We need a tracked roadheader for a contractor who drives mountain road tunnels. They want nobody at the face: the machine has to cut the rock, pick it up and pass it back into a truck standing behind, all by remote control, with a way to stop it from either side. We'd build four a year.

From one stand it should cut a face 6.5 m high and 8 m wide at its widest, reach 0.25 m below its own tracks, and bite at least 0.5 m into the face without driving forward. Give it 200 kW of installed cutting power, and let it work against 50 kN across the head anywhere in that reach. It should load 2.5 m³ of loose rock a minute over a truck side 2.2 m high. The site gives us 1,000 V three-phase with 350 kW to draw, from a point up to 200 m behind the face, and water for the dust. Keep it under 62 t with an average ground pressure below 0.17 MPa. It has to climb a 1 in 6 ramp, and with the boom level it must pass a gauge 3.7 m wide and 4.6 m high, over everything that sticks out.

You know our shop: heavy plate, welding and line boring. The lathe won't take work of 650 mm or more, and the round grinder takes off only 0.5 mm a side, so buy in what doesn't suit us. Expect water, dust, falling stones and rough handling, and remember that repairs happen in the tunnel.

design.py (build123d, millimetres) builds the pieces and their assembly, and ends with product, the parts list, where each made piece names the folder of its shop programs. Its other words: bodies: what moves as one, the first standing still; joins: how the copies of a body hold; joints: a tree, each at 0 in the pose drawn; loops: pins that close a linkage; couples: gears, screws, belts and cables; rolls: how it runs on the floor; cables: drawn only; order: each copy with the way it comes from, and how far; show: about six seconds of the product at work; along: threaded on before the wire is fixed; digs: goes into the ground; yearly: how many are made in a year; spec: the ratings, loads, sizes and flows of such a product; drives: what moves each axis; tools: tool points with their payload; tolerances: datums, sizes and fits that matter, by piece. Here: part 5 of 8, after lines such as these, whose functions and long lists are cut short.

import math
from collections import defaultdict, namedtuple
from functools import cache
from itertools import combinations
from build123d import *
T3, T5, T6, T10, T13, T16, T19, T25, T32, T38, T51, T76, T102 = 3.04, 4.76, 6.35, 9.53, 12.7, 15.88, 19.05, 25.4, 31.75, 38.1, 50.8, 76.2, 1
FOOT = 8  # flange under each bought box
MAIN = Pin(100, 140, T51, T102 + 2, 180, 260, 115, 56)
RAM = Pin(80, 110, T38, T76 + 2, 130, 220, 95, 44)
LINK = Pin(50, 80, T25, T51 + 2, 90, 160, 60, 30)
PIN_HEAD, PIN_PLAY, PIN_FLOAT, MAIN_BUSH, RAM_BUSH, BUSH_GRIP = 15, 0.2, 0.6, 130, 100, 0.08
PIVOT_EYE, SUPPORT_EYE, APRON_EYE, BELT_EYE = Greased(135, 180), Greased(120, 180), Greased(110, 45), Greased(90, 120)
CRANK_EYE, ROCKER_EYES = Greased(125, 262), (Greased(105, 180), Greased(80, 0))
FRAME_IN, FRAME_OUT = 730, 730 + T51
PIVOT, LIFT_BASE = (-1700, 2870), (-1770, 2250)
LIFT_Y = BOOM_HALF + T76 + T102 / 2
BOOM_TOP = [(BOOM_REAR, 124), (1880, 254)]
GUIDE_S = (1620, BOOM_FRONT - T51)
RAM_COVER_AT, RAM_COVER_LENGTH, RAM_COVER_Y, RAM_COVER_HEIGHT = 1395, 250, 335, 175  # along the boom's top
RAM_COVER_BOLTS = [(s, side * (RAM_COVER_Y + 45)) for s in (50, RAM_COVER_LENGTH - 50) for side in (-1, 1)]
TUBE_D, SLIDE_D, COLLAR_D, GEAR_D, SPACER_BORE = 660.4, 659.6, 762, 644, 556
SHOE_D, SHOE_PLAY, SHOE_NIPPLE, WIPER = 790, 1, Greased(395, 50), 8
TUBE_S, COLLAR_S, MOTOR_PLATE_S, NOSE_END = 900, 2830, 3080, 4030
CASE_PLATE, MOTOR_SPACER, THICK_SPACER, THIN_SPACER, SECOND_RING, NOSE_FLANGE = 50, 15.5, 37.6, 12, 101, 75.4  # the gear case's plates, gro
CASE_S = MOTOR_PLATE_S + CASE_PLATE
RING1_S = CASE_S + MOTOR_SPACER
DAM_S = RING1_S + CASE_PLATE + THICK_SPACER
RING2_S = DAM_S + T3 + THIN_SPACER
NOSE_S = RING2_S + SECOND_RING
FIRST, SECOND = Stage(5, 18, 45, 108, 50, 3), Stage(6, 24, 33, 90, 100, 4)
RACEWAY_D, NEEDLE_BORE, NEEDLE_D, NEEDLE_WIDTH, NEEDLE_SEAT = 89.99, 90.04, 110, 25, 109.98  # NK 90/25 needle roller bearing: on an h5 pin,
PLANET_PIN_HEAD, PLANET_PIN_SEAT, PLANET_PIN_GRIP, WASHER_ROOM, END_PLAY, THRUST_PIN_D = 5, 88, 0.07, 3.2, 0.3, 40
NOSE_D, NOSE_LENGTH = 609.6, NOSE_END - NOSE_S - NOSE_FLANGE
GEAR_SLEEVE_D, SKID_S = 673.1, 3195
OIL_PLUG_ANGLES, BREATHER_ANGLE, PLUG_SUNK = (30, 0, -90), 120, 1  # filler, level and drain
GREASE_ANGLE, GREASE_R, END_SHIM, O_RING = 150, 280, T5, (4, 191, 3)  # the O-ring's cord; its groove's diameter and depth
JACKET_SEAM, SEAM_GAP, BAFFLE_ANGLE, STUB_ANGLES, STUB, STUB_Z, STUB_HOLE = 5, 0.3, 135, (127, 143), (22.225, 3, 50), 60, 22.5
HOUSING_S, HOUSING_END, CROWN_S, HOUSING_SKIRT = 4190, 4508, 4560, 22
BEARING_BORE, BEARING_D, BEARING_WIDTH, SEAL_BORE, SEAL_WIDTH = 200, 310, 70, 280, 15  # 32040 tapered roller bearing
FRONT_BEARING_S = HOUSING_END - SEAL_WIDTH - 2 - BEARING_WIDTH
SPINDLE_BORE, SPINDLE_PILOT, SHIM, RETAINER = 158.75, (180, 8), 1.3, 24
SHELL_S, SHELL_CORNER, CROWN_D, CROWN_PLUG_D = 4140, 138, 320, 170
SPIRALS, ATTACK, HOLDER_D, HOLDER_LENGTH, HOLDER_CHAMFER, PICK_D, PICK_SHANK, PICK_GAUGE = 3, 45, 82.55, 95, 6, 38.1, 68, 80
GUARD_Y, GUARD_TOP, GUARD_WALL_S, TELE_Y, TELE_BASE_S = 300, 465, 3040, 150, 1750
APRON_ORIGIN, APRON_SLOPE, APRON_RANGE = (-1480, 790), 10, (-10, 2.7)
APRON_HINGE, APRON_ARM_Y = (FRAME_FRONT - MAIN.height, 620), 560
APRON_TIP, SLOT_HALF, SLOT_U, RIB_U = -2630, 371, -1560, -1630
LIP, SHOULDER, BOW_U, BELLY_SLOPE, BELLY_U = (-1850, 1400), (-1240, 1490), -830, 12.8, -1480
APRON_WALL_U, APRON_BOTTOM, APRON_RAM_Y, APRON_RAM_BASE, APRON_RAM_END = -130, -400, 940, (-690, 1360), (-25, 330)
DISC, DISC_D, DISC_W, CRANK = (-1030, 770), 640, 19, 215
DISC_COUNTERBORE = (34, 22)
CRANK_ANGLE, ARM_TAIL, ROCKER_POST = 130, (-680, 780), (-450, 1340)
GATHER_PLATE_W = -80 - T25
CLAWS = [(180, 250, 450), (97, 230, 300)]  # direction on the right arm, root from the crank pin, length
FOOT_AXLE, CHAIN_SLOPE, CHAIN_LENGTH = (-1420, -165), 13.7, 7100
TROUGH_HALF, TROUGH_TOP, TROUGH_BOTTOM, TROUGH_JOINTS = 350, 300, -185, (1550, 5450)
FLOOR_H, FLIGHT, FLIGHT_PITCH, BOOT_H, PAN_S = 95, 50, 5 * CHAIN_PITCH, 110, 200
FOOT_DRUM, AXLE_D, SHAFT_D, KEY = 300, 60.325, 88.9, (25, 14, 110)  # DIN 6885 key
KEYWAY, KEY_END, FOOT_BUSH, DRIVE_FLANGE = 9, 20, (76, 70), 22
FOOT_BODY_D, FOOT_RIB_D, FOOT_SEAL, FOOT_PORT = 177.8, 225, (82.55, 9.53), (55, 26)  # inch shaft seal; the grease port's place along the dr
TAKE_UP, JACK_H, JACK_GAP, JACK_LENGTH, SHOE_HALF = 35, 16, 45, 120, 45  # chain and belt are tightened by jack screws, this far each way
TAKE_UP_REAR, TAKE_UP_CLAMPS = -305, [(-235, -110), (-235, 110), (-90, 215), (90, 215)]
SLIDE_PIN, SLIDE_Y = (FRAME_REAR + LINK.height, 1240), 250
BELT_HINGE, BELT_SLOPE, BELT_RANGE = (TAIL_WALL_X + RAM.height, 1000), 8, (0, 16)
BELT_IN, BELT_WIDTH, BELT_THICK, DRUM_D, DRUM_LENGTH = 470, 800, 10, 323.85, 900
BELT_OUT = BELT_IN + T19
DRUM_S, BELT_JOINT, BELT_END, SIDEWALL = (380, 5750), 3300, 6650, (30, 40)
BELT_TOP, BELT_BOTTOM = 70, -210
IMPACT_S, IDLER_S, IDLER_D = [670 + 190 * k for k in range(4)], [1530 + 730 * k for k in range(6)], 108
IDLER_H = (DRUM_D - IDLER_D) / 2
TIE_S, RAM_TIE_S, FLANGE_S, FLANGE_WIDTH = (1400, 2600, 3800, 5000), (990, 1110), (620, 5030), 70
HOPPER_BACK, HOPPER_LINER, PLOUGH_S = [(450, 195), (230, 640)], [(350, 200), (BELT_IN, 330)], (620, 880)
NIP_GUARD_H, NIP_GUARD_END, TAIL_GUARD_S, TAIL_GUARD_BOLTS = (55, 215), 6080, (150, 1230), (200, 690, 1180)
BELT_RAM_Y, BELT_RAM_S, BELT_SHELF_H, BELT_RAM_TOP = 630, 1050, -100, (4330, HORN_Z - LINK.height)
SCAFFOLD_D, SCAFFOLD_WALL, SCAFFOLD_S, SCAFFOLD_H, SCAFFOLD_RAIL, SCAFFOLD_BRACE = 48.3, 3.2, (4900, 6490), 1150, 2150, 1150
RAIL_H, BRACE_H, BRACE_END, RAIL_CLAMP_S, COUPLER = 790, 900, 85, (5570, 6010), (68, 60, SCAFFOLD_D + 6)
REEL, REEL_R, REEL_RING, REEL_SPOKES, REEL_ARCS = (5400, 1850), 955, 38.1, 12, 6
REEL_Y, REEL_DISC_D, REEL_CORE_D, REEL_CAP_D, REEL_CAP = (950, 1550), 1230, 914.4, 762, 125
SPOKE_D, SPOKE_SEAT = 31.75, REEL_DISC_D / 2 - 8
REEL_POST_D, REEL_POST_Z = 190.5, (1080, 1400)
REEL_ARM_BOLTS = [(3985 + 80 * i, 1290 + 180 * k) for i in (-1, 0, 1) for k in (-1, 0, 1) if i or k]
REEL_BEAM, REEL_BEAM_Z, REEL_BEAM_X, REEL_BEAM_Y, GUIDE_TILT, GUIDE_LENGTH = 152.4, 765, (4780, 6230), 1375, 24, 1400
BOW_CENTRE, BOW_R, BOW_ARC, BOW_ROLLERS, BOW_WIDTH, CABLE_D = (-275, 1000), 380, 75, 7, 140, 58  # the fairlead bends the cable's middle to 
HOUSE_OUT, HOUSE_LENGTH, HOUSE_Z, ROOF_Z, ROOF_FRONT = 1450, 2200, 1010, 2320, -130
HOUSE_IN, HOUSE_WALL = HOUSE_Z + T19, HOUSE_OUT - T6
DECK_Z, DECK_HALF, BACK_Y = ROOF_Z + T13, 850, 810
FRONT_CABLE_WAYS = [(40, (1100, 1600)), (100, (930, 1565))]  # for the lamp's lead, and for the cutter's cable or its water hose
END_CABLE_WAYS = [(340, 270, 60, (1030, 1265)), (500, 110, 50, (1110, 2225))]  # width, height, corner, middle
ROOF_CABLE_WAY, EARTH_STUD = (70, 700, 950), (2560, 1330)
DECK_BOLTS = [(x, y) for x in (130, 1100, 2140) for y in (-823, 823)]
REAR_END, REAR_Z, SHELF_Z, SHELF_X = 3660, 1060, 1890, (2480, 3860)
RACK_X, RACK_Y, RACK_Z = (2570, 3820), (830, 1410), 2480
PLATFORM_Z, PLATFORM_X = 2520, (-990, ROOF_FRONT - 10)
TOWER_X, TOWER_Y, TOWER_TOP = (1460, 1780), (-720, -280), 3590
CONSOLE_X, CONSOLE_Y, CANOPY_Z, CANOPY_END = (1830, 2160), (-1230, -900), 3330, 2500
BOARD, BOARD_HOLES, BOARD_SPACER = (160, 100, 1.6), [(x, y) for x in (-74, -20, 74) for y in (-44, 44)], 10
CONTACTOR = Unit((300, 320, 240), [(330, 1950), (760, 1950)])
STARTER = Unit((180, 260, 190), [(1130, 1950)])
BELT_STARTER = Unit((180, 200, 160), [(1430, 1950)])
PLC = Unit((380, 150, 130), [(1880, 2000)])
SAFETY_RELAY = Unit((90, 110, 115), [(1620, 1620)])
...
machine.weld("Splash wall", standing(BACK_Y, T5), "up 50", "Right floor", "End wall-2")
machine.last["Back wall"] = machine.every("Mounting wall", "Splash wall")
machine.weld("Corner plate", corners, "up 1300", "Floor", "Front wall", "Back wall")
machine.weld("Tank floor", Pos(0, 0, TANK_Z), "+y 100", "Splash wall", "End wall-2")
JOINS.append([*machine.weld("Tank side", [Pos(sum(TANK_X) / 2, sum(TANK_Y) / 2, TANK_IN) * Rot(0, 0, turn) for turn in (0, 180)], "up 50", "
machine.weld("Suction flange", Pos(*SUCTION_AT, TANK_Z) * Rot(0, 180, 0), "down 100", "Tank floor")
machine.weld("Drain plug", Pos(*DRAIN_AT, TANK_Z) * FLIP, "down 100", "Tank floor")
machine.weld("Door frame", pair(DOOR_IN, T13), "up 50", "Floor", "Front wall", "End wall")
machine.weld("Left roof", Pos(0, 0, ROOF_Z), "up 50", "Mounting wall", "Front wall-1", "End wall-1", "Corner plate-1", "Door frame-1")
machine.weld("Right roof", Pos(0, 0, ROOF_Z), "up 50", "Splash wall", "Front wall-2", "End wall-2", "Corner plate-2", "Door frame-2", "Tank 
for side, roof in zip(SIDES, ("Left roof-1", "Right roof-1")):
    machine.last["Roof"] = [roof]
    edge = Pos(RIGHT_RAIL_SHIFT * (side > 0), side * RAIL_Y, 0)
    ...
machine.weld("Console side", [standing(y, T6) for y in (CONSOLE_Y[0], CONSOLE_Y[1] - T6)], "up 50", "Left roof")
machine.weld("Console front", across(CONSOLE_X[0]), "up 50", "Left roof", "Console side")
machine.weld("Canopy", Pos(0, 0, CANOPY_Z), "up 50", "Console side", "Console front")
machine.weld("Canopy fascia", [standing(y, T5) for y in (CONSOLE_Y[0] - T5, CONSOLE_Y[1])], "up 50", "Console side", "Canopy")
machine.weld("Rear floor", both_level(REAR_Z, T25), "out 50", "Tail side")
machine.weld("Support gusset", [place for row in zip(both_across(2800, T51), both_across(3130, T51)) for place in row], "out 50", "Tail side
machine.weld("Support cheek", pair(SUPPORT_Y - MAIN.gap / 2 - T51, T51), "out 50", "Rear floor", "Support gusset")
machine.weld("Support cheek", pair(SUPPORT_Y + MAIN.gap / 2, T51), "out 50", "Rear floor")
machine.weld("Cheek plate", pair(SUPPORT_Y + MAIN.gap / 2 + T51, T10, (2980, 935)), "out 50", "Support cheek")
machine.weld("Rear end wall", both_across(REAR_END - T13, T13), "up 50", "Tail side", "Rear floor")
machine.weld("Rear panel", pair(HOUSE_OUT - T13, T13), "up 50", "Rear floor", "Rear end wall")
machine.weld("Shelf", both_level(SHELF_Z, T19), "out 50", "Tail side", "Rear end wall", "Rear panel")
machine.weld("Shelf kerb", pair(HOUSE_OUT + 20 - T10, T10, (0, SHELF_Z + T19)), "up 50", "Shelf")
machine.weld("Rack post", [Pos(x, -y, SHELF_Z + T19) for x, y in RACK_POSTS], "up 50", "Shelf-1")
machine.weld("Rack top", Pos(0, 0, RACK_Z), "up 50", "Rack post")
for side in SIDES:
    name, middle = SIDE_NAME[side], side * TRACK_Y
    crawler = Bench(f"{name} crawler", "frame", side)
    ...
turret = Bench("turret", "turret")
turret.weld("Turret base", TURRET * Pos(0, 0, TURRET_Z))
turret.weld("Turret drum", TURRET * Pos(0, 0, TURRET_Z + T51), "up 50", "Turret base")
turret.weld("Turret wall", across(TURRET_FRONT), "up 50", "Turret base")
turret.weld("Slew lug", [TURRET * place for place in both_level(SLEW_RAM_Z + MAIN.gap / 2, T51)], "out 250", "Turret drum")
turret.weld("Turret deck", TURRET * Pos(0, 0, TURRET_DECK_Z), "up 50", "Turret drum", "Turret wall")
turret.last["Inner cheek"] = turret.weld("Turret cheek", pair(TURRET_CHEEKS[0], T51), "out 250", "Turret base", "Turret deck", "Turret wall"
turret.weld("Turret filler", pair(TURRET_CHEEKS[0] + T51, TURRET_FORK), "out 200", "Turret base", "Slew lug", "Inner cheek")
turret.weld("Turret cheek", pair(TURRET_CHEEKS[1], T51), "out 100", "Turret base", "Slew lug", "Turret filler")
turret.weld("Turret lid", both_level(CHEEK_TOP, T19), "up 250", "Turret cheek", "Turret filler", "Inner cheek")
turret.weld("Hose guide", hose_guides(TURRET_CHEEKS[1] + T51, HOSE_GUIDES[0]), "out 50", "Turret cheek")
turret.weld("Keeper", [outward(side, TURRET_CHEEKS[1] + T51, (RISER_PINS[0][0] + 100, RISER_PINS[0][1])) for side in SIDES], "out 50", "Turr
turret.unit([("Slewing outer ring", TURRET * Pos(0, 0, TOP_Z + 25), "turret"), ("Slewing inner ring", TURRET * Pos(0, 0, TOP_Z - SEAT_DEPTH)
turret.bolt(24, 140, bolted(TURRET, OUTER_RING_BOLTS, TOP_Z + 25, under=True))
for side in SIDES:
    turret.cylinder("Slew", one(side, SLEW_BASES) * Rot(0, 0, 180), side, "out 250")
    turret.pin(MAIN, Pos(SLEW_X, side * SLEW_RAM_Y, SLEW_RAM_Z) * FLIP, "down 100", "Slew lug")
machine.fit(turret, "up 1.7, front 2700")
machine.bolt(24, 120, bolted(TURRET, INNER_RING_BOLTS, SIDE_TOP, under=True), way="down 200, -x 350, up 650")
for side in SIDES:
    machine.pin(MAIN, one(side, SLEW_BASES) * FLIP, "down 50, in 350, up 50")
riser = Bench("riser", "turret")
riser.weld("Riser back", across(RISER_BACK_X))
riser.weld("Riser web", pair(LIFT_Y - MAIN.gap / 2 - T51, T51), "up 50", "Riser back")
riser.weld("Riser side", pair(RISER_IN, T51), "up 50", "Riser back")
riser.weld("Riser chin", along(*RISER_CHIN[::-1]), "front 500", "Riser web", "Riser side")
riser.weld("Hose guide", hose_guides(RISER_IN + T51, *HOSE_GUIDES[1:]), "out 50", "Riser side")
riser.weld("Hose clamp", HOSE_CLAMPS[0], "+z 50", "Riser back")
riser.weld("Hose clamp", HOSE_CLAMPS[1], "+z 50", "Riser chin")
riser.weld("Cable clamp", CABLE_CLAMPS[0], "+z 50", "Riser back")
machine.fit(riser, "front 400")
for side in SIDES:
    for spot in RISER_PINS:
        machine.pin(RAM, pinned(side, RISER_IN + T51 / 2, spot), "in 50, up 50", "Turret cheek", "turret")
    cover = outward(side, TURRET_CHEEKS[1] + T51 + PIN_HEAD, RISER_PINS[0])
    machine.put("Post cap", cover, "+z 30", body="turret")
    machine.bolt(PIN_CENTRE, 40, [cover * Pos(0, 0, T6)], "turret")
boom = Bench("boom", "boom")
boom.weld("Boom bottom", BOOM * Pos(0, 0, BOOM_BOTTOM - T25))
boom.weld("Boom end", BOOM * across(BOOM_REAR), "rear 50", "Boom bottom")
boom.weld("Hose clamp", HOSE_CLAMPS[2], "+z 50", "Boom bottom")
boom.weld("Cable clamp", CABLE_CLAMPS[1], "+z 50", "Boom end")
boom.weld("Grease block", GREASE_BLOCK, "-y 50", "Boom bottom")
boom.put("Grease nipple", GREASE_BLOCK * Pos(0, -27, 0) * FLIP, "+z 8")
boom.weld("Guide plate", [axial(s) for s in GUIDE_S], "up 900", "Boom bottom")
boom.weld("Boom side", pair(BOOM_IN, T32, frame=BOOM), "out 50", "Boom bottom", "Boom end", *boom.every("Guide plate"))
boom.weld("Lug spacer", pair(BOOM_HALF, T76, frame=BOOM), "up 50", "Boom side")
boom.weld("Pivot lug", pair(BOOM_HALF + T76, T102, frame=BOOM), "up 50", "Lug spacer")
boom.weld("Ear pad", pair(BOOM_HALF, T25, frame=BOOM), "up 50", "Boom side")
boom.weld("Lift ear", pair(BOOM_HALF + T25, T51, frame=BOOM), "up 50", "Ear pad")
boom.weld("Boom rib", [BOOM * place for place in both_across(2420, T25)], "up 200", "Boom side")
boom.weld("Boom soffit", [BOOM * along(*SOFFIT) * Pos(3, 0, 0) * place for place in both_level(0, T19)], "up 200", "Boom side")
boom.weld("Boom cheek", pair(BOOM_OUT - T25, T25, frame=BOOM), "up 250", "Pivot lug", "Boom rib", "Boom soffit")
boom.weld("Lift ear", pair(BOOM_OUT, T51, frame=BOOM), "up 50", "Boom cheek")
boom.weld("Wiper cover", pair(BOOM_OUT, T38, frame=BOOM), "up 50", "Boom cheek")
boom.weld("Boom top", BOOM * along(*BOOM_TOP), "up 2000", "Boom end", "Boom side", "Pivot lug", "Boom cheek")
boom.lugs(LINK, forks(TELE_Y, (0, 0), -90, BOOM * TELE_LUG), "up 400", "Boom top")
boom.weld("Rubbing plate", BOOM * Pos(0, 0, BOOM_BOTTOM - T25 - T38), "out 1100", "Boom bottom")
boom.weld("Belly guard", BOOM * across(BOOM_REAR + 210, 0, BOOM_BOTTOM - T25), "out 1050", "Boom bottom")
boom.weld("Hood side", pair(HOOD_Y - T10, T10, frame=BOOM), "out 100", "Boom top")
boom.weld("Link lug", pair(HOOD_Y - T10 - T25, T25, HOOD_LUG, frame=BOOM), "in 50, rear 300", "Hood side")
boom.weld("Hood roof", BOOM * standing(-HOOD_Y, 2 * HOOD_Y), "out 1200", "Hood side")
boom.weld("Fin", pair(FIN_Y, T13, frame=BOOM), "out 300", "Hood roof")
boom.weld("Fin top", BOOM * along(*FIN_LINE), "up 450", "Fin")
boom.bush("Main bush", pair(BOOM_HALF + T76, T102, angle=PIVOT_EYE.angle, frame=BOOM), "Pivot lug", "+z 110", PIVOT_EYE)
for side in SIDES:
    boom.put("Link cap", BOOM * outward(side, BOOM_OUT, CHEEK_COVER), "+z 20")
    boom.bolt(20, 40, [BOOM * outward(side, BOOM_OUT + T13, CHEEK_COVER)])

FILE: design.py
for s in GUIDE_S:
    for half in (180, 0):
        seat, wiper = axial(s + T51) * Rot(0, 0, half), WIPER * (s == GUIDE_S[1])
        shoe = Bench(f"guide shoe {len(PLACES['Guide shoe']) + 1}", "boom")
        shoe.put("Guide shoe", seat, "up 100")
        if wiper or not half:
            shoe.put("Grease nipple", seat * Rot(0, 0, SHOE_NIPPLE.angle) * across(SHOE_NIPPLE.rim, 0, T51 / 2), "+z 8")
        boom.fit(shoe, "+z 900, rear 1400")
        if wiper:
            boom.put("Slide wiper", seat * Pos(0, 0, T51), "+z 100")
        boom.bolt(20, 90, bolted(seat, SHOE_BOLTS, T51 + wiper), way="+z 350, over 1000")
for side in SIDES:
    boom.cylinder("Telescope", one(-side, ram_places(TELE_RAM, TELE_Y, BOOM)), side, "up 800")
    boom.pin(LINK, pinned(-side, TELE_Y, TELE_BASE, BOOM), "in 50, up 900")
COVER_SEAT = BOOM * along(*BOOM_TOP) * Pos(RAM_COVER_AT, 0, T25)
boom.put("Ram cover", COVER_SEAT * across(0), "+z 30, +y 300")
boom.bolt(12, 20, bolted(COVER_SEAT, RAM_COVER_BOLTS, T6))
machine.fit(boom, "up 400")
for side in SIDES:
    machine.pin(MAIN, pinned(side, LIFT_Y, PIVOT), "in 50, rear 50", "Riser side", "turret")
    machine.cylinder("Lift", one(side, ram_places(LIFT_RAM, LIFT_Y)) * (FLIP if side > 0 else HERE), side, "-y 2150" if side > 0 else "+y 2150")
    machine.pin(MAIN, pinned(side, LIFT_Y, LIFT_BASE, head=-1), "out 100", "Riser web", "turret")
    machine.pin(MAIN, pinned(side, LIFT_Y, LIFT_RAM.tip), "in 110, up 950", "Lift ear", "boom")

# ---- Cutter unit: spindle, head, reducer and motor, built from the nose backward

head = Bench("head", "head")
head.weld("Head shell", axial(SHELL_S))
head.weld("Head rim", axial(SHELL_S - T51), "out 800", "Head shell")
head.weld("Head crown", axial(CROWN_S), "+z 150", "Head shell")
head.weld("Crown plug", axial(CROWN_S + T76), "+z 50", "Head crown")
head.weld("Crown cap", axial(CROWN_S + T76), "+z 50", "Head crown", "Head shell")
head.weld("Vane", [axial(SHELL_S) * Rot(0, 0, 360 * k / SPIRALS) * VANE for k in range(SPIRALS)], "+x 500", "Head shell")
head.weld("Wear bar", wear_bar_places(), "+x 300", "Head shell")
SPIRAL_HOLDERS, FACE_HOLDERS = holder_places()
head.weld("Pick holder", SPIRAL_HOLDERS, "+z 20", "Head shell")
JOINS.append([head.last["Pick holder"][-1], "Crown cap-1", "weld"])
head.press("Pick", [place * Pos(0, 0, HOLDER_LENGTH) for place in SPIRAL_HOLDERS], "Pick holder", "+z 72")  # its sprung sleeve grips
head.weld("Pick holder", FACE_HOLDERS, "+z 20", "Crown cap", "Head shell")

nose, JACKET = Bench("nose", "slide"), axial(NOSE_S + NOSE_FLANGE)
nose.weld("Nose flange", axial(NOSE_S))
nose.weld("Gear sleeve", axial(CASE_S + 1), "-z 50", "Nose flange")

nose.weld("Wear bar", axial(SKID_S) * Rot(0, 0, -90) * Pos((GEAR_SLEEVE_D + T19) / 2, 0, 0), "+x 50", "Gear sleeve")
nose.weld("Nose", JACKET, "up 400", "Nose flange")
nose.weld("Jacket baffle", JACKET * Rot(0, 0, BAFFLE_ANGLE) * Pos((NOSE_D + T19) / 2, 0, 0), "+z 50", "Nose")
nose.weld("Water jacket", JACKET * Rot(0, 0, JACKET_SEAM), "+z 650", "Nose flange")
STUBS = [JACKET * Rot(0, 0, angle) * across(TUBE_D / 2 - T6, 0, STUB_Z) for angle in STUB_ANGLES]
nose.weld("Water stub", STUBS, "+z 20", "Water jacket")
nose.put("Oil plug", [axial(NOSE_S + NOSE_FLANGE / 2) * Rot(0, 0, angle) * across(TUBE_D / 2 - PLUG_SUNK) for angle in OIL_PLUG_ANGLES], "+z 16")
nose.weld("Nose plate", axial(NOSE_END), "up 400", "Nose", "Water jacket")
nose.put("Breather", axial(NOSE_END + T51 / 2) * Rot(0, 0, BREATHER_ANGLE) * across(TUBE_D / 2), "+z 16")
nose.weld("Neck", axial(NOSE_END + T51), "up 300", "Nose plate")
nose.weld("Spindle housing", axial(HOUSING_S) * Rot(0, 0, GREASE_ANGLE), "up 200", "Neck")
nose.put("Grease nipple", axial(NOSE_END + T51 / 2) * Rot(0, 0, GREASE_ANGLE) * across(TUBE_D / 2), "+z 8")
nose.unit([("Bearing cup", axial(FRONT_BEARING_S), "slide"), ("Bearing cone", axial(FRONT_BEARING_S), "head")], "+z 100")
nose.press("Spindle seal", axial(HOUSING_END - SEAL_WIDTH), "Spindle housing", "+z 30")
nose.press("Spindle", axial(CROWN_S) * FLIP, "Bearing cone", "-z 400", body="head")
nose.unit([("Bearing cup", axial(HOUSING_S), "slide"), ("Bearing cone", axial(HOUSING_S), "head")], "-z 1100")
JOINS += [[cup, "Spindle housing-1", "press"] for cup in ("Bearing cup-1", "Bearing cup-2")] + [["Bearing cone-2", "Spindle-1", "press"]]
nose.put("Bearing shim", axial(HOUSING_S), "-z 1000", body="head")
nose.put("Retainer", axial(HOUSING_S - RETAINER), "-z 1000", body="head")
nose.bolt(10, 45, bolted(axial(HOUSING_S - RETAINER), RETAINER_BOLTS, 0, under=True), "head", "Cap screw")
nose.press("Spindle seal", axial(HOUSING_S - HOUSING_SKIRT + 2), "Spindle housing", "-z 1000")
nose.put("Crown O-ring", axial(CROWN_S + O_RING[2] / 2), "+z 20", body="head")
nose.fit(head, "+z 700")
nose.bolt(24, 110, bolted(axial(CROWN_S), CROWN_BOLTS, T76), "head", "Cap screw")
nose.press("Pick", [place * Pos(0, 0, HOLDER_LENGTH) for place in FACE_HOLDERS], "Pick holder", "+z 72", "head")
nose.put("Quill shim", axial(CROWN_S + T76 - END_SHIM), "-z 1600", body="head")
nose.put("Quill", axial(CARRIER2_S), "-z 1500", body="head")
nose.put("Quill sleeve", axial(SLEEVE_S), "-z 1100", body="head")
nose.put("Sleeve shim", axial(SLEEVE_S - END_SHIM), "-z 350", body="head")


def planet_set(name, stage, s, carrier_s, body):
    """A carrier with its planets, each on needle bearings and a pressed pin, between two bronze washers."""
    bench = Bench(f"{name.lower()} planet set", body)
    bench.put(f"{name} carrier", axial(carrier_s), "up 100")
    for k, place in enumerate(planet_places(stage, s), 1):
        planet = Bench(f"{name.lower()} planet {k}", f"{name.lower()} planet {k}")
        planet.put(f"{name} planet", place, "up 100")
        planet.press("Needle bearing", [place * Pos(0, 0, z) for z in range(0, stage.width, NEEDLE_WIDTH)], f"{name} planet", "+z 105")
        bench.put("Planet washer", place * Pos(0, 0, stage.width + WASHER_ROOM - T3), "-z 50")
        bench.fit(planet, "-z 50")
        bench.put("Planet washer", place * Pos(0, 0, -WASHER_ROOM), "-z 50")
        bench.press(f"{name} planet pin", place * Pos(0, 0, -WASHER_ROOM), f"{name} carrier", "-z 190")
    return bench


nose.fit(planet_set("Second", SECOND, PLANET2_S, CARRIER2_S, "head"), "-z 250")
nose.put("Second ring", axial(RING2_S), "-z 130")
sun = Bench("second sun", "first carrier")
sun.put("Second sun", axial(CARRIER1_S), "up 100")
sun.press("Thrust pin", axial(CARRIER1_S), "Second sun", "-z 170")
nose.fit(sun, "-z 170")
nose.put("Thin spacer", axial(DAM_S + T3), "-z 120")
nose.put("Oil dam", axial(DAM_S), "-z 120")
nose.put("Thick spacer", axial(RING1_S + CASE_PLATE), "-z 100")
nose.put("Dowel 25x180", bolted(axial(RING1_S + CASE_PLATE), FRONT_DOWELS, 0), "-z 190", "Thick spacer", "Thin spacer", "Second ring", "Nose flange", join="press")
nose.fit(planet_set("First", FIRST, PLANET1_S, CARRIER1_S, "first carrier"), "-z 150")
nose.put("First ring", axial(RING1_S), "-z 80")
nose.put("Motor spacer", axial(CASE_S), "-z 50")
nose.put("Thrust ring", axial(CASE_S), "-z 50")
nose.put("Motor plate", axial(MOTOR_PLATE_S), "-z 50")
nose.put("Dowel 25x140", bolted(axial(MOTOR_PLATE_S), REAR_DOWELS, 0), "-z 150", "Motor plate", "Motor spacer", "First ring", "Thick spacer", join="press")
nose.bolt(20, 300, bolted(axial(MOTOR_PLATE_S), STACK_BOLTS, 0, under=True))
nose.put("First sun", axial(SUN1_S), "-z 200", body="cutter rotor")
nose.unit([("Cutter stator", axial(MOTOR_PLATE_S), "slide"), ("Cutter rotor", axial(MOTOR_PLATE_S), "cutter rotor")], "-z 150")
nose.bolt(20, 75, bolted(axial(MOTOR_PLATE_S), MOTOR_BOLTS, -35, under=True), way="+z 110, out 300")

slide = Bench("cutter unit", "slide")
slide.weld("Slide tube", axial(TUBE_S))
slide.weld("Collar ring", axial(COLLAR_S), "up 450", "Slide tube")
slide.weld("Collar", axial(COLLAR_S + T51), "up 450", "Collar ring")
slide.weld("Slide key", [axial(TUBE_S + 50) * Pos(way * (SLIDE_D + KEY_DEPTH) / 2, 0, 0) for way in SIDES], "out 100", "Slide tube", "Collar ring")
slide.weld("Guard wall", BOOM * across(GUARD_WALL_S), "up 150", "Collar")
slide.lugs(LINK, forks(TELE_Y, TELE_RAM.tip, 0, BOOM), "rear 200", "Guard wall")
slide.weld("Guard cheek", pair(GUARD_Y, T25, frame=BOOM), "out 100", "Collar ring", "Collar", "Guard wall")
slide.weld("Guard roof", BOOM * Pos(0, 0, GUARD_TOP), "up 1000", "Guard wall", "Guard cheek")
slide.weld("Guard block", pair(GUARD_Y + T25, T76, frame=BOOM), "up 300", "Guard cheek")
slide.fit(nose, "+z 1800")
slide.put("Dowel 25x140", bolted(axial(CASE_S - 140), COLLAR_DOWELS, 0), "+z 200, +x 400", "Motor plate", "Collar", join="press")
slide.bolt(20, 85, bolted(axial(MOTOR_PLATE_S), COLLAR_BOLTS, CASE_PLATE), kind="Cap screw", way="+z 200, +x 400")
slide.box("Spray bar", SPRAY_BAR, sited(SPRAY_BAR, T38, BOOM * across(GUARD_WALL_S)), "up 200", "+z 260, +y 500")
machine.fit(slide, "+z 2000")
for side in SIDES:
    machine.pin(LINK, pinned(-side, TELE_Y, TELE_RAM.tip, BOOM), "in 50, over 400", body="slide")

# ---- Apron and chain conveyor

apron = Bench("apron", "apron")
apron.weld("Apron rib", APRON * across(RIB_U - T25))
apron.weld("Slot wall", pair(SLOT_HALF, T25, frame=APRON), "up 300", "Apron rib")
apron.weld("Apron wall", [APRON * place for place in both_across(APRON_WALL_U, T38)], "up 50", "Slot wall")
apron.weld("Apron arm", pair(APRON_ARM_Y - T102 / 2, T102, frame=APRON), "rear 100", "Apron wall")
apron.weld("Apron skirt", pair(SKIRT_IN, T25, frame=APRON), "up 50", "Apron wall")
apron.weld("Apron sill", [APRON * place for place in both_level(APRON_BOTTOM, T76)], "down 100", "Slot wall", "Apron wall", "Apron skirt")
apron.weld("Apron deck", [APRON * place for place in both_level(-T25, T25)], "up 500", "Apron rib", "Slot wall", "Apron wall", "Apron skirt")
apron.weld("Gather well", [on_deck(side, DISC, GATHER_PLATE_W + T25) for side in SIDES], "-z 400", "Apron deck")
apron.weld("Gather plate", [on_deck(side, DISC, GATHER_PLATE_W) for side in SIDES], "-z 300", "Gather well")
apron.weld("Apron bow", [on_deck(side, LIP, 0, slope(LIP, SHOULDER)) * standing(-T25 * (side > 0), T25) for side in SIDES], "out 200", "Apron deck", "Apron skirt")
apron.weld("Apron belly", [APRON * along((APRON_TIP, -T25), (0, belly_w(0))) * place for place in both_level(-T19, T19)], "down 100", "Apron rib", "Slot wall", "Apron bow")
JOINS += [[*apron.last[piece], "weld"] for piece in ("Apron deck", "Apron belly")]
apron.weld("Apron lip", [APRON * lip_facet(side)[0] * Pos(0, 0, -T19 * (side < 0)) for side in SIDES], "front 1400", "Apron deck", "Apron bow", "Apron belly")
apron.weld("Apron ear", [place for side in SIDES for place in pair(RAM.gap / 2, T38, frame=APRON * Pos(0, side * APRON_RAM_Y, 0))], "+x 350", "Apron deck", "Apron wall")
apron.weld("Outer back", [APRON * place for place in both_across(-T25, T25)], "up 50", "Apron deck")
apron.weld("Inner back", [APRON * place for place in both_across(APRON_WALL_U, T25)], "up 50", "Apron deck")
apron.weld("Rocker post", [on_deck(side, ROCKER_POST, 0) for side in SIDES], "up 150", "Apron deck")
apron.bush("Main bush", pair(APRON_ARM_Y - T102 / 2, T102, APRON_HINGE, APRON_EYE.angle + APRON_SLOPE), "Apron arm", "+z 110", APRON_EYE)
machine.fit(apron, "front 550")
for side in SIDES:
    machine.pin(MAIN, pinned(side, APRON_ARM_Y, APRON_HINGE, head=-1), "out 50, down 50")
    machine.cylinder("Apron", one(side, ram_places(APRON_RAM, APRON_RAM_Y)), side, "up 450")
    machine.pin(RAM, pinned(side, APRON_RAM_Y, APRON_RAM_BASE), "in 50, up 50")
    machine.pin(RAM, pinned(side, APRON_RAM_Y, APRON_RAM.tip, head=-1), "out 50, up 50", "Apron ear", "apron", then=", up 250, out 700")


def flange_bearing(bench, place, shaft, turning):
    bench.unit([("Flange bearing", place, bench.body), ("Bearing insert", place * Pos(0, 0, 1), turning)], "+z 120")
    JOINS.append([*bench.last["Bearing insert"], shaft, "press"])  # locked by its own set screws
    bench.bolt(20, 40, bolted(place, BEARING_BOLTS, DRIVE_FLANGE))


def shaft_drive(bench, piece, place, shaft, end, turning):
    """Key and drive on the shaft's end; the place is at the shaft's middle, z toward that end."""
    bench.put("Key", place * Pos(SHAFT_D / 2 - KEYWAY, 0, end_key(end)), "+x 30", body=turning)
    seat = place * Pos(0, 0, end - 170)
    bench.unit([(piece, seat, bench.body), (f"{piece} shaft", seat * Pos(0, 0, 1), turning)], "+z 200")
    JOINS.append([*bench.last[f"{piece} shaft"], shaft, "press"])  # it slides on over the key, and its shrink disc grips
    return seat


trough = Bench("chain conveyor", "trough")
trough.weld("Trough side", pair(TROUGH_HALF, T19, frame=TROUGH))
trough.weld("Trough floor", [TROUGH * Pos(s, 0, FLOOR_H - T16) for s in (FLOOR_S[0], sum(FLOOR_S) / 2)], "up 50", *trough.every("Trough side"))
trough.weld("Trough pan", [TROUGH * Pos(s, 0, TROUGH_BOTTOM) for s in (PAN_S, CHAIN_LENGTH / 2)], "-z 600", *trough.every("Trough side"))
trough.weld("Trough foot", pair(TROUGH_HALF, T19, frame=TROUGH), "out 50", "Trough side", "Trough floor-1", "Trough pan-1")
trough.weld("Trough head", pair(TROUGH_HALF, T19, frame=TROUGH), "out 50", "Trough side", "Trough floor-2", "Trough pan-2")
JOINS += [[*trough.last[piece], "weld"] for piece in ("Trough floor", "Trough pan")]
trough.weld("Axle sleeve", [TROUGH * outward(side, FOOT_DRUM / 2 + 0.5) for side in SIDES], "front 350", "Trough foot")
trough.weld("Trough boot", TROUGH * standing(-TROUGH_HALF, 2 * TROUGH_HALF), "-x 400", "Trough pan-1", *trough.every("Trough foot"))
trough.weld("Trough lug", pair(SLIDE_Y - T38 / 2, T38, frame=TROUGH), "out 150", "Trough pan-2")
HEAD_SHAFT = TROUGH * outward(1, 0, (CHAIN_LENGTH, 0))
shaft = Bench("head shaft", "chain shaft")
shaft.put("Chain shaft", HEAD_SHAFT, "up 100")
shaft.put("Key", HEAD_SHAFT * Pos(SHAFT_D / 2 - KEYWAY, 0, 0), "+x 30")
wheel = Bench("chain wheel", "chain shaft")
wheel.weld("Sprocket hub", HEAD_SHAFT)
wheel.weld("Chain sprocket", HEAD_SHAFT * Pos(0, 0, -T32 / 2), "-z 100", "Sprocket hub")
shaft.fit(wheel, "-z 600")
shaft.put("Set screw", [HEAD_SHAFT * across(KEY_TOP + 20, 0, z) for z in SET_SCREW_Z], "+z 25")
trough.fit(shaft, "+x 350")
trough.put("Take up plate", pair(TROUGH_OUT, T19, (CHAIN_LENGTH, 0), frame=TROUGH), "out 200")
clamps = [TROUGH * outward(side, TROUGH_OUT + T19, spot) for side in SIDES for spot in moved(TAKE_UP_CLAMPS, (CHAIN_LENGTH, 0))]
trough.put("Clamp washer", clamps, "+z 20")
trough.bolt(16, 40, [place * Pos(0, 0, T5) for place in clamps])
trough.jack([TROUGH * outward(side, TROUGH_OUT, (CHAIN_LENGTH + TAKE_UP_REAR, 0)) for side in SIDES], "Trough head")
flange_bearing(trough, TROUGH * outward(-1, TROUGH_OUT + T19, (CHAIN_LENGTH, 0)), "Chain shaft-1", "chain shaft")
trough.bolt(16, 40, bolted(shaft_drive(trough, "Chain motor", HEAD_SHAFT, "Chain shaft-1", CHAIN_SHAFT[1], "chain shaft"), CHAIN_MOTOR_BOLTS, DRIVE_FLANGE))
foot = Bench("foot drum", "foot drum")
foot.put("Foot drum", TROUGH * UPRIGHT * Rot(0, 0, 90), "up 100")
foot.press("Foot bush", [TROUGH * outward(side, FOOT_DRUM / 2 - FOOT_SEAL[1] - 0.5 - FOOT_BUSH[1]) for side in SIDES], "Foot drum-1", "+z 85")
foot.press("Foot seal", [TROUGH * outward(side, FOOT_DRUM / 2 - FOOT_SEAL[1]) for side in SIDES], "Foot drum-1", "+z 15")
port = TROUGH * UPRIGHT * Rot(0, 0, 90) * across(FOOT_BODY_D / 2, 0, FOOT_PORT[0])
foot.put("Grease nipple", port * Pos(0, 0, -FOOT_PORT[1] - 2.8), "+z 40")
foot.put("Oil plug", port * Pos(0, 0, -PLUG_SUNK), "+z 16")
trough.fit(foot, "+y 40, +x 400")
trough.put("Scraper chain", TROUGH * UPRIGHT, "wound")  # pulled in open and closed by a connecting link
machine.fit(trough, "+x 7500")
machine.put("Foot axle", APRON * standing(0, 0, FOOT_AXLE), "+z 800", body="apron")
for side in SIDES:
    machine.cap(LINK, APRON * outward(side, WALL_OUT + 0.3, FOOT_AXLE), "out 50, rear 30, down 150", "apron")
    machine.pin(LINK, pinned(side, SLIDE_Y, SLIDE_PIN), "in 50, down 1050")

ROCKER_W = ARM_W + T76 + 0.8

for side in SIDES:
    name, seat = SIDE_NAME[side], on_deck(side, DISC, GATHER_PLATE_W)
    disc = on_deck(side, DISC, DISC_W - T76, CRANK_ANGLE)
    machine.unit([("Gather motor", seat, "apron"), ("Gather flange", on_deck(side, DISC, GATHER_PLATE_W, CRANK_ANGLE), f"{name} disc")], "-z 300")
    machine.bolt(20, 60, bolted(seat, GATHER_BOLTS, -30, under=True), "apron")
    crank = Bench(f"{name} crank", f"{name} disc", side)
    crank.put("Crank disc", disc, "up 100")
    crank.press("Crank pin", disc * Pos(CRANK, 0, 0), "Crank disc", "+z 80")
    machine.fit(crank, "+z 200")
    machine.bolt(20, 85, bolted(disc, DISC_BOLTS, T76 - DISC_COUNTERBORE[1]), crank.body, "Cap screw")
    arm = Bench(f"{name} arm", f"{name} arm", side)
    arm.weld("Gathering arm", APRON * one(side, both_level(ARM_W, T76)))
    for piece, claw in zip(("Long claw", "Short claw"), CLAWS):
        arm.weld(piece, on_deck(side, claw_root(claw), ARM_W, claw[0]) * standing(-T76 / 2, T76), "+x 50", "Gathering arm")
    arm.bush("Ram bush", [on_deck(side, CRANK_PIN, ARM_W, CRANK_EYE.angle)], "Gathering arm", "+z 80" if side > 0 else "-z 80", CRANK_EYE)
    arm.press("Crank pin", on_deck(side, ARM_TAIL, ARM_W), "Gathering arm", "+z 80")
    machine.fit(arm, "+z 150" if side > 0 else "-z 150")
    machine.cap(RAM, disc * Pos(CRANK, 0, grip(RAM) - PIN_FLOAT), "+z 200", crank.body)
    rocker = Bench(f"{name} rocker", f"{name} rocker", side)
    rocker.put("Rocker", on_deck(side, ROCKER_POST, ROCKER_W, slope(ROCKER_POST, ARM_TAIL)), "up 100")
    rocker.bush("Ram bush", [on_deck(side, spot, ROCKER_W, slope(ROCKER_POST, ARM_TAIL) + greased.angle) for spot, greased in zip((ROCKER_POST, ARM_TAIL), ROCKER_EYES)], "Rocker", "+z 80", *ROCKER_EYES)
    machine.fit(rocker, "+z 100")
    machine.cap(RAM, on_deck(side, ARM_TAIL, ARM_W + grip(RAM) - PIN_FLOAT), "+z 100", arm.body)
    machine.cap(RAM, on_deck(side, ROCKER_POST, ARM_W + 2 * T76 + 1.5), "+z 100", "apron")

# ---- Belt conveyor

belt = Bench("belt conveyor", "conveyor")
belt.weld("Belt beam", pair(BELT_IN, T19, frame=BELT))
belt.weld("Belt tie", [BELT * standing(0, 0, (s, BELT_SHELF_H)) for s in RAM_TIE_S] + [BELT * standing(0, 0, (s, -60)) for s in TIE_S[:2]], "up 50", *belt.every("Belt beam"))
belt.weld("Plough", BELT * Pos(sum(PLOUGH_S) / 2, 0, 2 + (T76 - DRUM_D) / 2) * Rot(0, 0, -PLOUGH_ANGLE) * Rot(-90, 0, 0), "up 300", *belt.every("Belt beam"))
belt.weld("Belt head", pair(BELT_IN, T19, frame=BELT), "out 50", "Belt beam")
belt.weld("Belt tie", [BELT * standing(0, 0, (s, -60)) for s in TIE_S[2:]], "up 50", *belt.every("Belt head"))
belt.weld("Hopper skirt", pair(BELT_IN, T13, frame=BELT), "out 50", "Belt beam")
belt.weld("Hopper back", BELT * along(*HOPPER_BACK), "+x 500", *belt.every("Hopper skirt"))
liners = [BELT * Pos(0, side * HOPPER_LINER[0][0], HOPPER_LINER[0][1]) * Rot(side * slope(*HOPPER_LINER), 0, 0) * one(side, both_level(0, T6)) for side in SIDES]
belt.weld("Hopper liner", liners, "in 100, rear 100, up 500", "Hopper skirt", "Hopper back")
belt.weld("Tail skirt", pair(BELT_IN, T13, frame=BELT), "out 50", "Belt head", "Hopper skirt")
belt.weld("Nip guard", pair(BELT_IN - T3, T3, frame=BELT), "in 50, up 700", "Belt head", "Tail skirt")
belt.weld("Belt eye", pair(BELT_OUT, T76, frame=BELT), "up 50", "Belt beam")
belt.weld("Belt shelf", [BELT * place for place in both_level(BELT_SHELF_H, T38)], "up 50", "Belt beam")
for side in SIDES:
    beam, web, shelf = (one(side, belt.last[piece]) for piece in ("Belt beam", "Belt head", "Belt shelf"))
    flanges = lambda s: [BELT * Pos(s, side * BELT_OUT, 0) * one(side, both_level(h, T13)) for h in (BELT_BOTTOM, BELT_TOP - T13)]
    front = belt.weld("Belt flange", flanges(FLANGE_S[0]), "out 300", beam)
    belt.weld("Belt rib", [BELT * one(side, both_across(s, T13)) for s in TIE_S[:2]], "+x 100", beam, *front)
    belt.weld("Panel eye", BELT * one(side, both_across(TIE_S[0], T13)) * Pos(BELT_OUT + FLANGE_WIDTH, CORD_SWITCH.spots[0][1]), "+x 100", belt.last["Belt rib"][0])  # anchors the pull cord
    belt.weld("Shelf gusset", [BELT * one(side, both_across(s - T25 / 2, T25)) for s in RAM_TIE_S], "+x 250", beam, shelf, front[0])
    rear = belt.weld("Belt flange", flanges(sum(FLANGE_S) / 2), "out 300", beam, web, "Belt flange")
    belt.weld("Belt rib", [BELT * one(side, both_across(s, T13)) for s in TIE_S[2:]], "+x 100", web, *rear)
belt.lugs(LINK, forks(BELT_RAM_Y, BELT_RAM_AT, -90, BELT), "up 50", "Belt shelf")
belt.weld("Deflector", BELT * across(BELT_END - 100), "rear 100", "Belt head")
belt.weld("Link lug", pair(BELT_IN, T25, (BELT_END - 100 + T19 + LINK.height, -80), 180, BELT), "out 150", "Deflector")  # tow eyes
POST_Y = -BELT_OUT - SCAFFOLD_D / 2
posts = belt.weld("Scaffold post", [BELT * Pos(s, POST_Y, BELT_TOP) * Rot(0, 0, 90) for s in SCAFFOLD_S], "up 100")
JOINS += [[post, base, "weld"] for post, base in zip(posts, ("Belt flange-4", "Belt head-1"))]
rail = Bench("scaffold rail", "conveyor")
rail.put("Scaffold rail", BELT * across(SCAFFOLD_S[0] - 150, POST_Y + COUPLER[2], RAIL_H) * Rot(0, 0, 180), "up 100")
rail.put("Rail clamp", [BELT * Pos(s, POST_Y + COUPLER[2], RAIL_H) * Rot(0, 90, 0) for s in RAIL_CLAMP_S], "+z 1400", "Scaffold rail", join="clamp")
for s, way, post in zip(SCAFFOLD_S, ("-x 200", "+x 460"), posts):
    JOINS.append([*rail.put("Fixed coupler", BELT * Pos(s, POST_Y, RAIL_H), way, "Scaffold rail", join="clamp"), post, "clamp"])
belt.fit(rail, "-y 400")
belt.put("Swivel coupler", [BELT * Pos(s, POST_Y, BRACE_H) * Rot(0, 0, 180) for s in SCAFFOLD_S], "+z 300", "Scaffold post", join="clamp")
braces = [BELT * Pos(s, POST_Y - COUPLER[2], BRACE_H) * Rot(0, -135, 0) * Pos(0, 0, -BRACE_END) * Rot(0, 0, 90) for s in SCAFFOLD_S]
belt.put("Scaffold brace", braces, "-z 1150", "Swivel coupler", join="clamp")
for piece, places, length in (("Scaffold post", PLACES["Scaffold post"], SCAFFOLD_H - BELT_TOP), ("Scaffold rail", PLACES["Scaffold rail"], SCAFFOLD_RAIL), ("Scaffold brace", PLACES["Scaffold brace"], SCAFFOLD_BRACE)):
    ends = [Pos(0, 0, length)] + [FLIP] * (piece != "Scaffold post")
    belt.press("Tube plug", [place * end for place in places for end in ends], piece, "+z 20")
belt.press("Tube plug", PLACES["Scaffold post"][1] * FLIP, posts[1], "+z 20")
belt.bush("Ram bush", pair(BELT_OUT, T76, angle=BELT_EYE.angle, frame=BELT), "Belt eye", "+z 80", BELT_EYE)
tail = BELT * outward(-1, 0, (DRUM_S[0], 0))
belt.unit([("Tail axle", tail, "conveyor"), ("Tail drum", tail, "tail drum")], "-y 500")
belt.put("Take up shoe", [BELT * outward(side, BELT_OUT, (DRUM_S[0], 0)) for side in SIDES], "+z 30")
belt.bolt(24, 75, [BELT * outward(side, BELT_OUT + T25, (DRUM_S[0], 0)) for side in SIDES])
belt.jack([BELT * outward(side, BELT_OUT, (DRUM_S[0] + SHOE_HALF, 0)) * Rot(0, 0, 180) for side in SIDES], "Belt beam")
drum, axle = Bench("drive drum", "drive drum"), BELT * outward(-1, 0, (DRUM_S[1], 0))
drum.weld("Drive shaft", axle)
drum.weld("Drum end", [axle * Pos(0, 0, z) for z in (DRUM_LENGTH / 2 - 30 - T19, 30 - DRUM_LENGTH / 2)], "-z 1000", "Drive shaft")
drum.weld("Drum shell", axle * Pos(0, 0, -DRUM_LENGTH / 2), "-z 1100", "Drum end")
belt.fit(drum, "-y 500")
flange_bearing(belt, BELT * outward(1, BELT_OUT, (DRUM_S[1], 0)), "Drive shaft-1", "drive drum")
belt.bolt(16, 40, bolted(shaft_drive(belt, "Belt gear motor", axle, "Drive shaft-1", DRIVE_SHAFT[1], "drive drum"), GEARCASE_BOLTS, DRIVE_FLANGE), way="+z 40.5, +x 380, up 40, +z 600")
rollers = []
for s in IMPACT_S + IDLER_S:  # under the hopper they come in from below, and over the ties from above
    way = f"+x {IMPACT_S[-1] + 30 - s}, -y 400" if s in IMPACT_S else "-y 400" if s < BELT_JOINT else "+y 130, front 50"
    rollers += belt.put("Belt roller", BELT * standing(0, 0, (s, IDLER_H)), way)
belt.bolt(12, 30, [BELT * outward(side, BELT_IN + T13, (s, IDLER_H)) for side in SIDES for s in IMPACT_S + IDLER_S])
belt.put("Belt", BELT * UPRIGHT, "wound", *rollers, join="rests")  # pulled in open and closed by a hinged splice
belt.put("Tail guard", [BELT * place for place in both_level(BELT_BOTTOM - T6, T6)], "down 50")
belt.bolt(12, 20, [BELT * Pos(s, side * (BELT_IN + T19 / 2), BELT_BOTTOM - T6) * FLIP for side in SIDES for s in TAIL_GUARD_BOLTS])
belt.box("Cord switch", CORD_SWITCH, [BELT * outward(side, BELT_OUT, CORD_SWITCH.spots[0]) for side in SIDES], "+z 50")
machine.fit(belt, "rear 850")
for side in SIDES:
    machine.pin(RAM, pinned(side, BELT_EYE_Y, BELT_HINGE, head=-1), "out 50, up 50")
    machine.cylinder("Belt", one(side, ram_places(BELT_RAM, BELT_RAM_Y)), side, "rear 200, up 150")
    machine.pin(LINK, pinned(side, BELT_RAM_Y, BELT_RAM_TOP), "in 50, down 850", spare=180)
    machine.pin(LINK, pinned(side, BELT_RAM_Y, BELT_RAM.tip), "in 3, up 150", body="conveyor", bolt_way="in 50, rear 200, out 200")

# ---- Cable reel

cradle = Bench("reel cradle", "frame", -1)
cradle.weld("Reel arm", standing(-REEL_ARM_OUT, T76))
REEL_POST = Pos(4200, -REEL_ARM_OUT - 95.3, 0)
cradle.weld("Reel arm post", REEL_POST * Pos(0, 0, REEL_POST_Z[0]), "up 50", "Reel arm")
cradle.weld("Post cap", [REEL_POST * Pos(0, 0, REEL_POST_Z[0]) * FLIP, REEL_POST * Pos(0, 0, REEL_POST_Z[1])], "+z 50", "Reel arm post")
REEL_HOOD = along((3680, 1520), (4300, 1650))
cradle.weld("Reel arm hood", REEL_HOOD, "up 50", "Reel arm")
cradle.weld("Cheek plate", REEL_HOOD * standing(-1320, T10, (400, T38 + 85)), "up 50", "Reel arm hood")
cradle.weld("Reel outrigger", outward(-1, REEL_ARM_OUT, (4900, REEL_BEAM_Z)), "up 50", "Reel arm")
cradle.weld("Reel beam", Pos(REEL_BEAM_X[0], -REEL_BEAM_Y, REEL_BEAM_Z) * Rot(0, 90, 0), "up 50", "Reel outrigger")
GUIDE = Pos(REEL_BEAM_X[1], -REEL_BEAM_Y, REEL_BEAM_Z) * Rot(0, GUIDE_TILT, 0)
cradle.weld("Guide post", GUIDE, "up 200", "Reel beam")
cradle.weld("Guide cap", GUIDE * Pos(0, 0, GUIDE_LENGTH), "up 100", "Guide post")
cradle.weld("Shelf gusset", GUIDE * standing(-T25 / 2, T25, (REEL_BEAM / 2, 60), 90) * Pos(-BELT_OUT, -BELT_SHELF_H), "rear 50", "Guide post")
cradle.weld("Supply plug", GUIDE * Pos(0, REEL_BEAM / 2, 300) * Rot(0, 0, 180) * Rot(90, 0, 0), "up 50", "Guide post")
BOW = GUIDE * standing(REEL_BEAM / 2, BOW_WIDTH, BOW_CENTRE)
cradle.weld("Fairlead", BOW, "in 100", "Guide post")

REEL_DRIVE, REEL_FACE = outward(-1, REEL_ARM_OUT, REEL), outward(-1, REEL_Y[0] + T19 / 2, REEL)
cradle.unit([("Reel drive", REEL_DRIVE, "frame"), ("Reel hub", REEL_DRIVE, "reel")], "+z 250")
cradle.bolt(20, 60, bolted(REEL_DRIVE, REEL_DRIVE_BOLTS, 25))
machine.fit(cradle, "out 700")
machine.bolt(24, 120, [outward(-1, REEL_ARM_OUT, spot) for spot in REEL_ARM_BOLTS])

reel = Bench("reel", "reel", -1)
reel.weld("Reel core", REEL_FACE * Rot(0, 0, 180))
for piece, z in (("Inner reel disc", -T19), ("Outer reel disc", REEL_GAP)):
    reel.weld(piece, REEL_FACE * Pos(0, 0, z), "+z 50" if z > 0 else "-z 50", "Reel core")
    flange = REEL_FACE * Pos(0, 0, z + T19 / 2)
    reel.weld("Reel spoke", [flange * Rot(0, 0, 360 * k / REEL_SPOKES) * across(SPOKE_SEAT) for k in range(REEL_SPOKES)], "+z 50", piece)
    reel.weld("Reel rim", [flange * Rot(0, 0, 360 * (k - 0.25) / REEL_ARCS) for k in range(REEL_ARCS)], "+z 100", "Reel spoke")
    JOINS += [[a, b, "weld"] for a, b in zip(reel.last["Reel rim"], reel.last["Reel rim"][1:] + reel.last["Reel rim"][:1])]
reel.weld("Reel cap", REEL_FACE * Pos(0, 0, REEL_GAP + T19), "+z 50", "Outer reel disc")
CLEAT_AT, SENSOR_AT = sited(CLEAT, 0, REEL_FACE * Rot(0, 0, CLEAT_ANGLE)), sited(COIL_SENSOR, 0, REEL_FACE * Rot(0, 0, SENSOR_ANGLE))
reel.box("Cable cleat", CLEAT, CLEAT_AT, "+z 50, -y 200, +z 800", "+z 150, front 150, +z 700")
reel.box("Coil sensor", COIL_SENSOR, SENSOR_AT, "+z 50, -y 200, +z 800", "+z 150, front 150, +z 700")
reel.put("Cable coil", REEL_FACE, "wound")
machine.fit(reel, "out 800")
machine.bolt(20, 60, bolted(REEL_FACE, REEL_HUB_BOLTS, 0), "reel")
machine.unit([("Slip ring stem", REEL_DRIVE * Pos(0, 0, REEL_SEAT + 30), "frame"), ("Slip ring case", REEL_FACE, "reel")], "+z 800")
JOINS.append(["Slip ring stem-1", "Reel drive-1", "press"])  # a plug-in spigot with a torque pin
machine.bolt(12, 30, bolted(REEL_FACE, SLIP_RING_BOLTS, FOOT), "reel")
LID = REEL_FACE * Pos(0, 0, REEL_GAP + T19 + REEL_CAP)
lid = Bench("reel lid", "reel", -1)
lid.weld("Reel lid", LID)
lid.weld("Lid handle", [LID * Rot(0, 0, angle) * Pos(0, 215, T6) * UPRIGHT for angle in (120, 300)], "+y 20", "Reel lid")
machine.fit(lid, "out 50")
machine.bolt(12, 20, bolted(LID, LID_SCREWS, T6), "reel")

# ---- Switchgear, hydraulics, decks and sensors

BACK_WALL = outward(-1, BACK_Y)
SEALS = {}
for hole, (y, z) in FRONT_CABLE_WAYS:
    SEALS[hole] = Pos(0, -y, z) * Rot(0, -90, 0)
    machine.press(f"Gland {hole}", SEALS[hole], "Front wall-1", "+z 20")
    machine.press(f"Gland {hole}", Pos(0, y, z) * Rot(0, -90, 0), "Front wall-2", "+z 20")
hole, x, y = ROOF_CABLE_WAY
SEALS[hole] = Pos(x, -y, DECK_Z)
machine.press(f"Gland {hole}", SEALS[hole], "Left roof", "+z 20")
for level_name, (*_, (y, z)) in zip(("Low", "High"), END_CABLE_WAYS):
    SEALS[level_name] = across(HOUSE_LENGTH, -y, z)
    machine.press(f"{level_name} transit", SEALS[level_name], "End wall-1", "+z 20")
machine.press("Low edge trim", across(HOUSE_LENGTH, *END_CABLE_WAYS[0][3]), "End wall-2", "+z 20")
EARTH = Pos(EARTH_STUD[0], -EARTH_STUD[1], REAR_Z + T25)
machine.put("Earth lug", EARTH, "over 110, out 150")
machine.bolt(12, 20, [EARTH * Pos(0, 0, 3)], way="up 20, front 110, up 50")
machine.box("Transformer", TRANSFORMER, sited(TRANSFORMER, HOUSE_IN), "up 110, out 550", "up 450, out 800")
machine.box("Inertial unit", INERTIAL, sited(INERTIAL, HOUSE_IN), "up 110, out 500", "up 450, out 800")
machine.box("Contactor", CONTACTOR, sited(CONTACTOR, 0, BACK_WALL), "out 700")
machine.box("Starter", STARTER, sited(STARTER, 0, BACK_WALL), "out 700")
machine.box("Belt starter", BELT_STARTER, sited(BELT_STARTER, 0, BACK_WALL), "out 700")
machine.box("PLC", PLC, sited(PLC, 0, BACK_WALL), "out 700")
machine.box("Safety relay", SAFETY_RELAY, sited(SAFETY_RELAY, 0, BACK_WALL), "out 700")
machine.box("Power supply", SUPPLY, sited(SUPPLY, 0, BACK_WALL), "out 700")
BOARD_SEAT = BACK_WALL * Pos(*BOARD_AT, 0)
machine.put("Board spacer", bolted(BOARD_SEAT, BOARD_HOLES, 0), "out 700")
machine.put("Interface board", BOARD_SEAT * Pos(0, 0, BOARD_SPACER), "out 700")
machine.bolt(4, 20, bolted(BOARD_SEAT, BOARD_HOLES, BOARD_SPACER + BOARD[2]), kind="Cap screw")
machine.box("Return filter", RETURN_FILTER, sited(RETURN_FILTER, DECK_Z), "up 450")
machine.put("Tank gasket", Pos(*MANHOLE, DECK_Z), "up 50")
machine.put("Tank cover", Pos(*MANHOLE, DECK_Z + TANK_GASKET), "up 50")
machine.bolt(12, 30, bolted(Pos(MANHOLE), MANHOLE_BOLTS, DECK_Z + TANK_GASKET + T10))
machine.put("Pump set", Pos(*PUMP_AT, HOUSE_IN), "up 108, out 650")
machine.bolt(16, 40, bolted(Pos(PUMP_AT), PUMP_BOLTS, HOUSE_IN + PUMP_BED), way="up 620, out 800")
SENSOR_SEAT = outward(1, -FRAME_IN, SENSOR_BOX.spots[0])
machine.box("Sensor box", SENSOR_BOX, [SENSOR_SEAT], "+z 20, up 800", "+z 150, up 900")
machine.box("Main breaker", BREAKER, sited(BREAKER, REAR_Z + T25), "up 20, out 550", "up 630, out 700")
machine.box("Water set", WATER_SET, sited(WATER_SET, REAR_Z + T25), "up 50, out 600", "up 520, out 700")
machine.box("Pilot bank", PILOT_BANK, sited(PILOT_BANK, SHELF_Z + T19), "up 110, out 50", "up 350, out 600")
machine.box("Oil cooler", COOLER, sited(COOLER, SHELF_Z + T19), "up 100")
machine.box("Valve bank", VALVE_BANK, sited(VALVE_BANK, RACK_Z + T25), "up 100")
for piece, place in zip(("Amber beacon", "Red beacon"), sited(BEACON, RACK_Z + T25)):
    machine.box(piece, BEACON, [place], "up 100")
machine.box("Stop box", STOP_BOX, [outward(side, HOUSE_OUT, STOP_BOX.spots[0]) for side in SIDES], "out 100")
machine.box("Work lamp", WORK_LAMP, [Pos(0, side * y, z) * Rot(0, 0, 180) * across(0) for side in SIDES for y, z in WORK_LAMP.spots], "front 100")
machine.box("Signal tower", SIGNAL_TOWER, sited(SIGNAL_TOWER, DECK_Z), "rear 110, up 50")
machine.box("Horn", HORN, sited(HORN, DECK_Z), "out 250")
machine.box("Junction box", JUNCTION, sited(JUNCTION, DECK_Z), "up 1100")
machine.box("Antenna", ANTENNA, sited(ANTENNA, DECK_Z), "up 1100")
machine.box("Receiver", RECEIVER, [place * FLIP for place in sited(RECEIVER, CANOPY_Z)], "rear 400")

deck = Bench("centre deck", "frame")
deck.weld("Centre deck", Pos(0, 0, DECK_Z))
deck.weld("Platform bracket", pair(300, T19), "up 50", "Centre deck")
deck.weld("Platform", across(PLATFORM_X[0], 0, PLATFORM_Z), "up 100", "Platform bracket")
deck.weld("Tower side", [standing(y, T13) for y in (TOWER_Y[0], TOWER_Y[1] - T13)], "up 50", "Centre deck")
deck.weld("Tower wall", [across(x) for x in (TOWER_X[0], TOWER_X[1] - T5)], "up 50", "Centre deck", *deck.every("Tower side"))
deck.weld("Tower roof", Pos(0, 0, TOWER_TOP), "up 50", "Tower side", "Tower wall")
deck.box("Computer", COMPUTER, sited(COMPUTER, DECK_TOP), "out 300")
deck.box("Radio", RADIO, sited(RADIO, DECK_TOP), "out 700")
deck.box("Scanner", SCANNER, sited(SCANNER, DECK_TOP), "up 300")
deck.box("Display", DISPLAY, sited(DISPLAY, 0, outward(-1, -TOWER_Y[0])), "out 100")
deck.box("Camera", CAMERA, [place * FLIP * Rot(0, 0, turn) for place, turn in zip(sited(CAMERA, TOWER_TOP), (0, 180))], "down 30")
deck.box("Status lamp", STATUS_LAMP, sited(STATUS_LAMP, TOWER_TOP + T13), "up 100")
deck.box("Lamp box", LAMP_BOX, sited(LAMP_BOX, TOWER_TOP + T13), "up 100")
machine.fit(deck, "up 1600")
machine.bolt(12, 30, bolted(HERE, DECK_BOLTS, DECK_TOP))
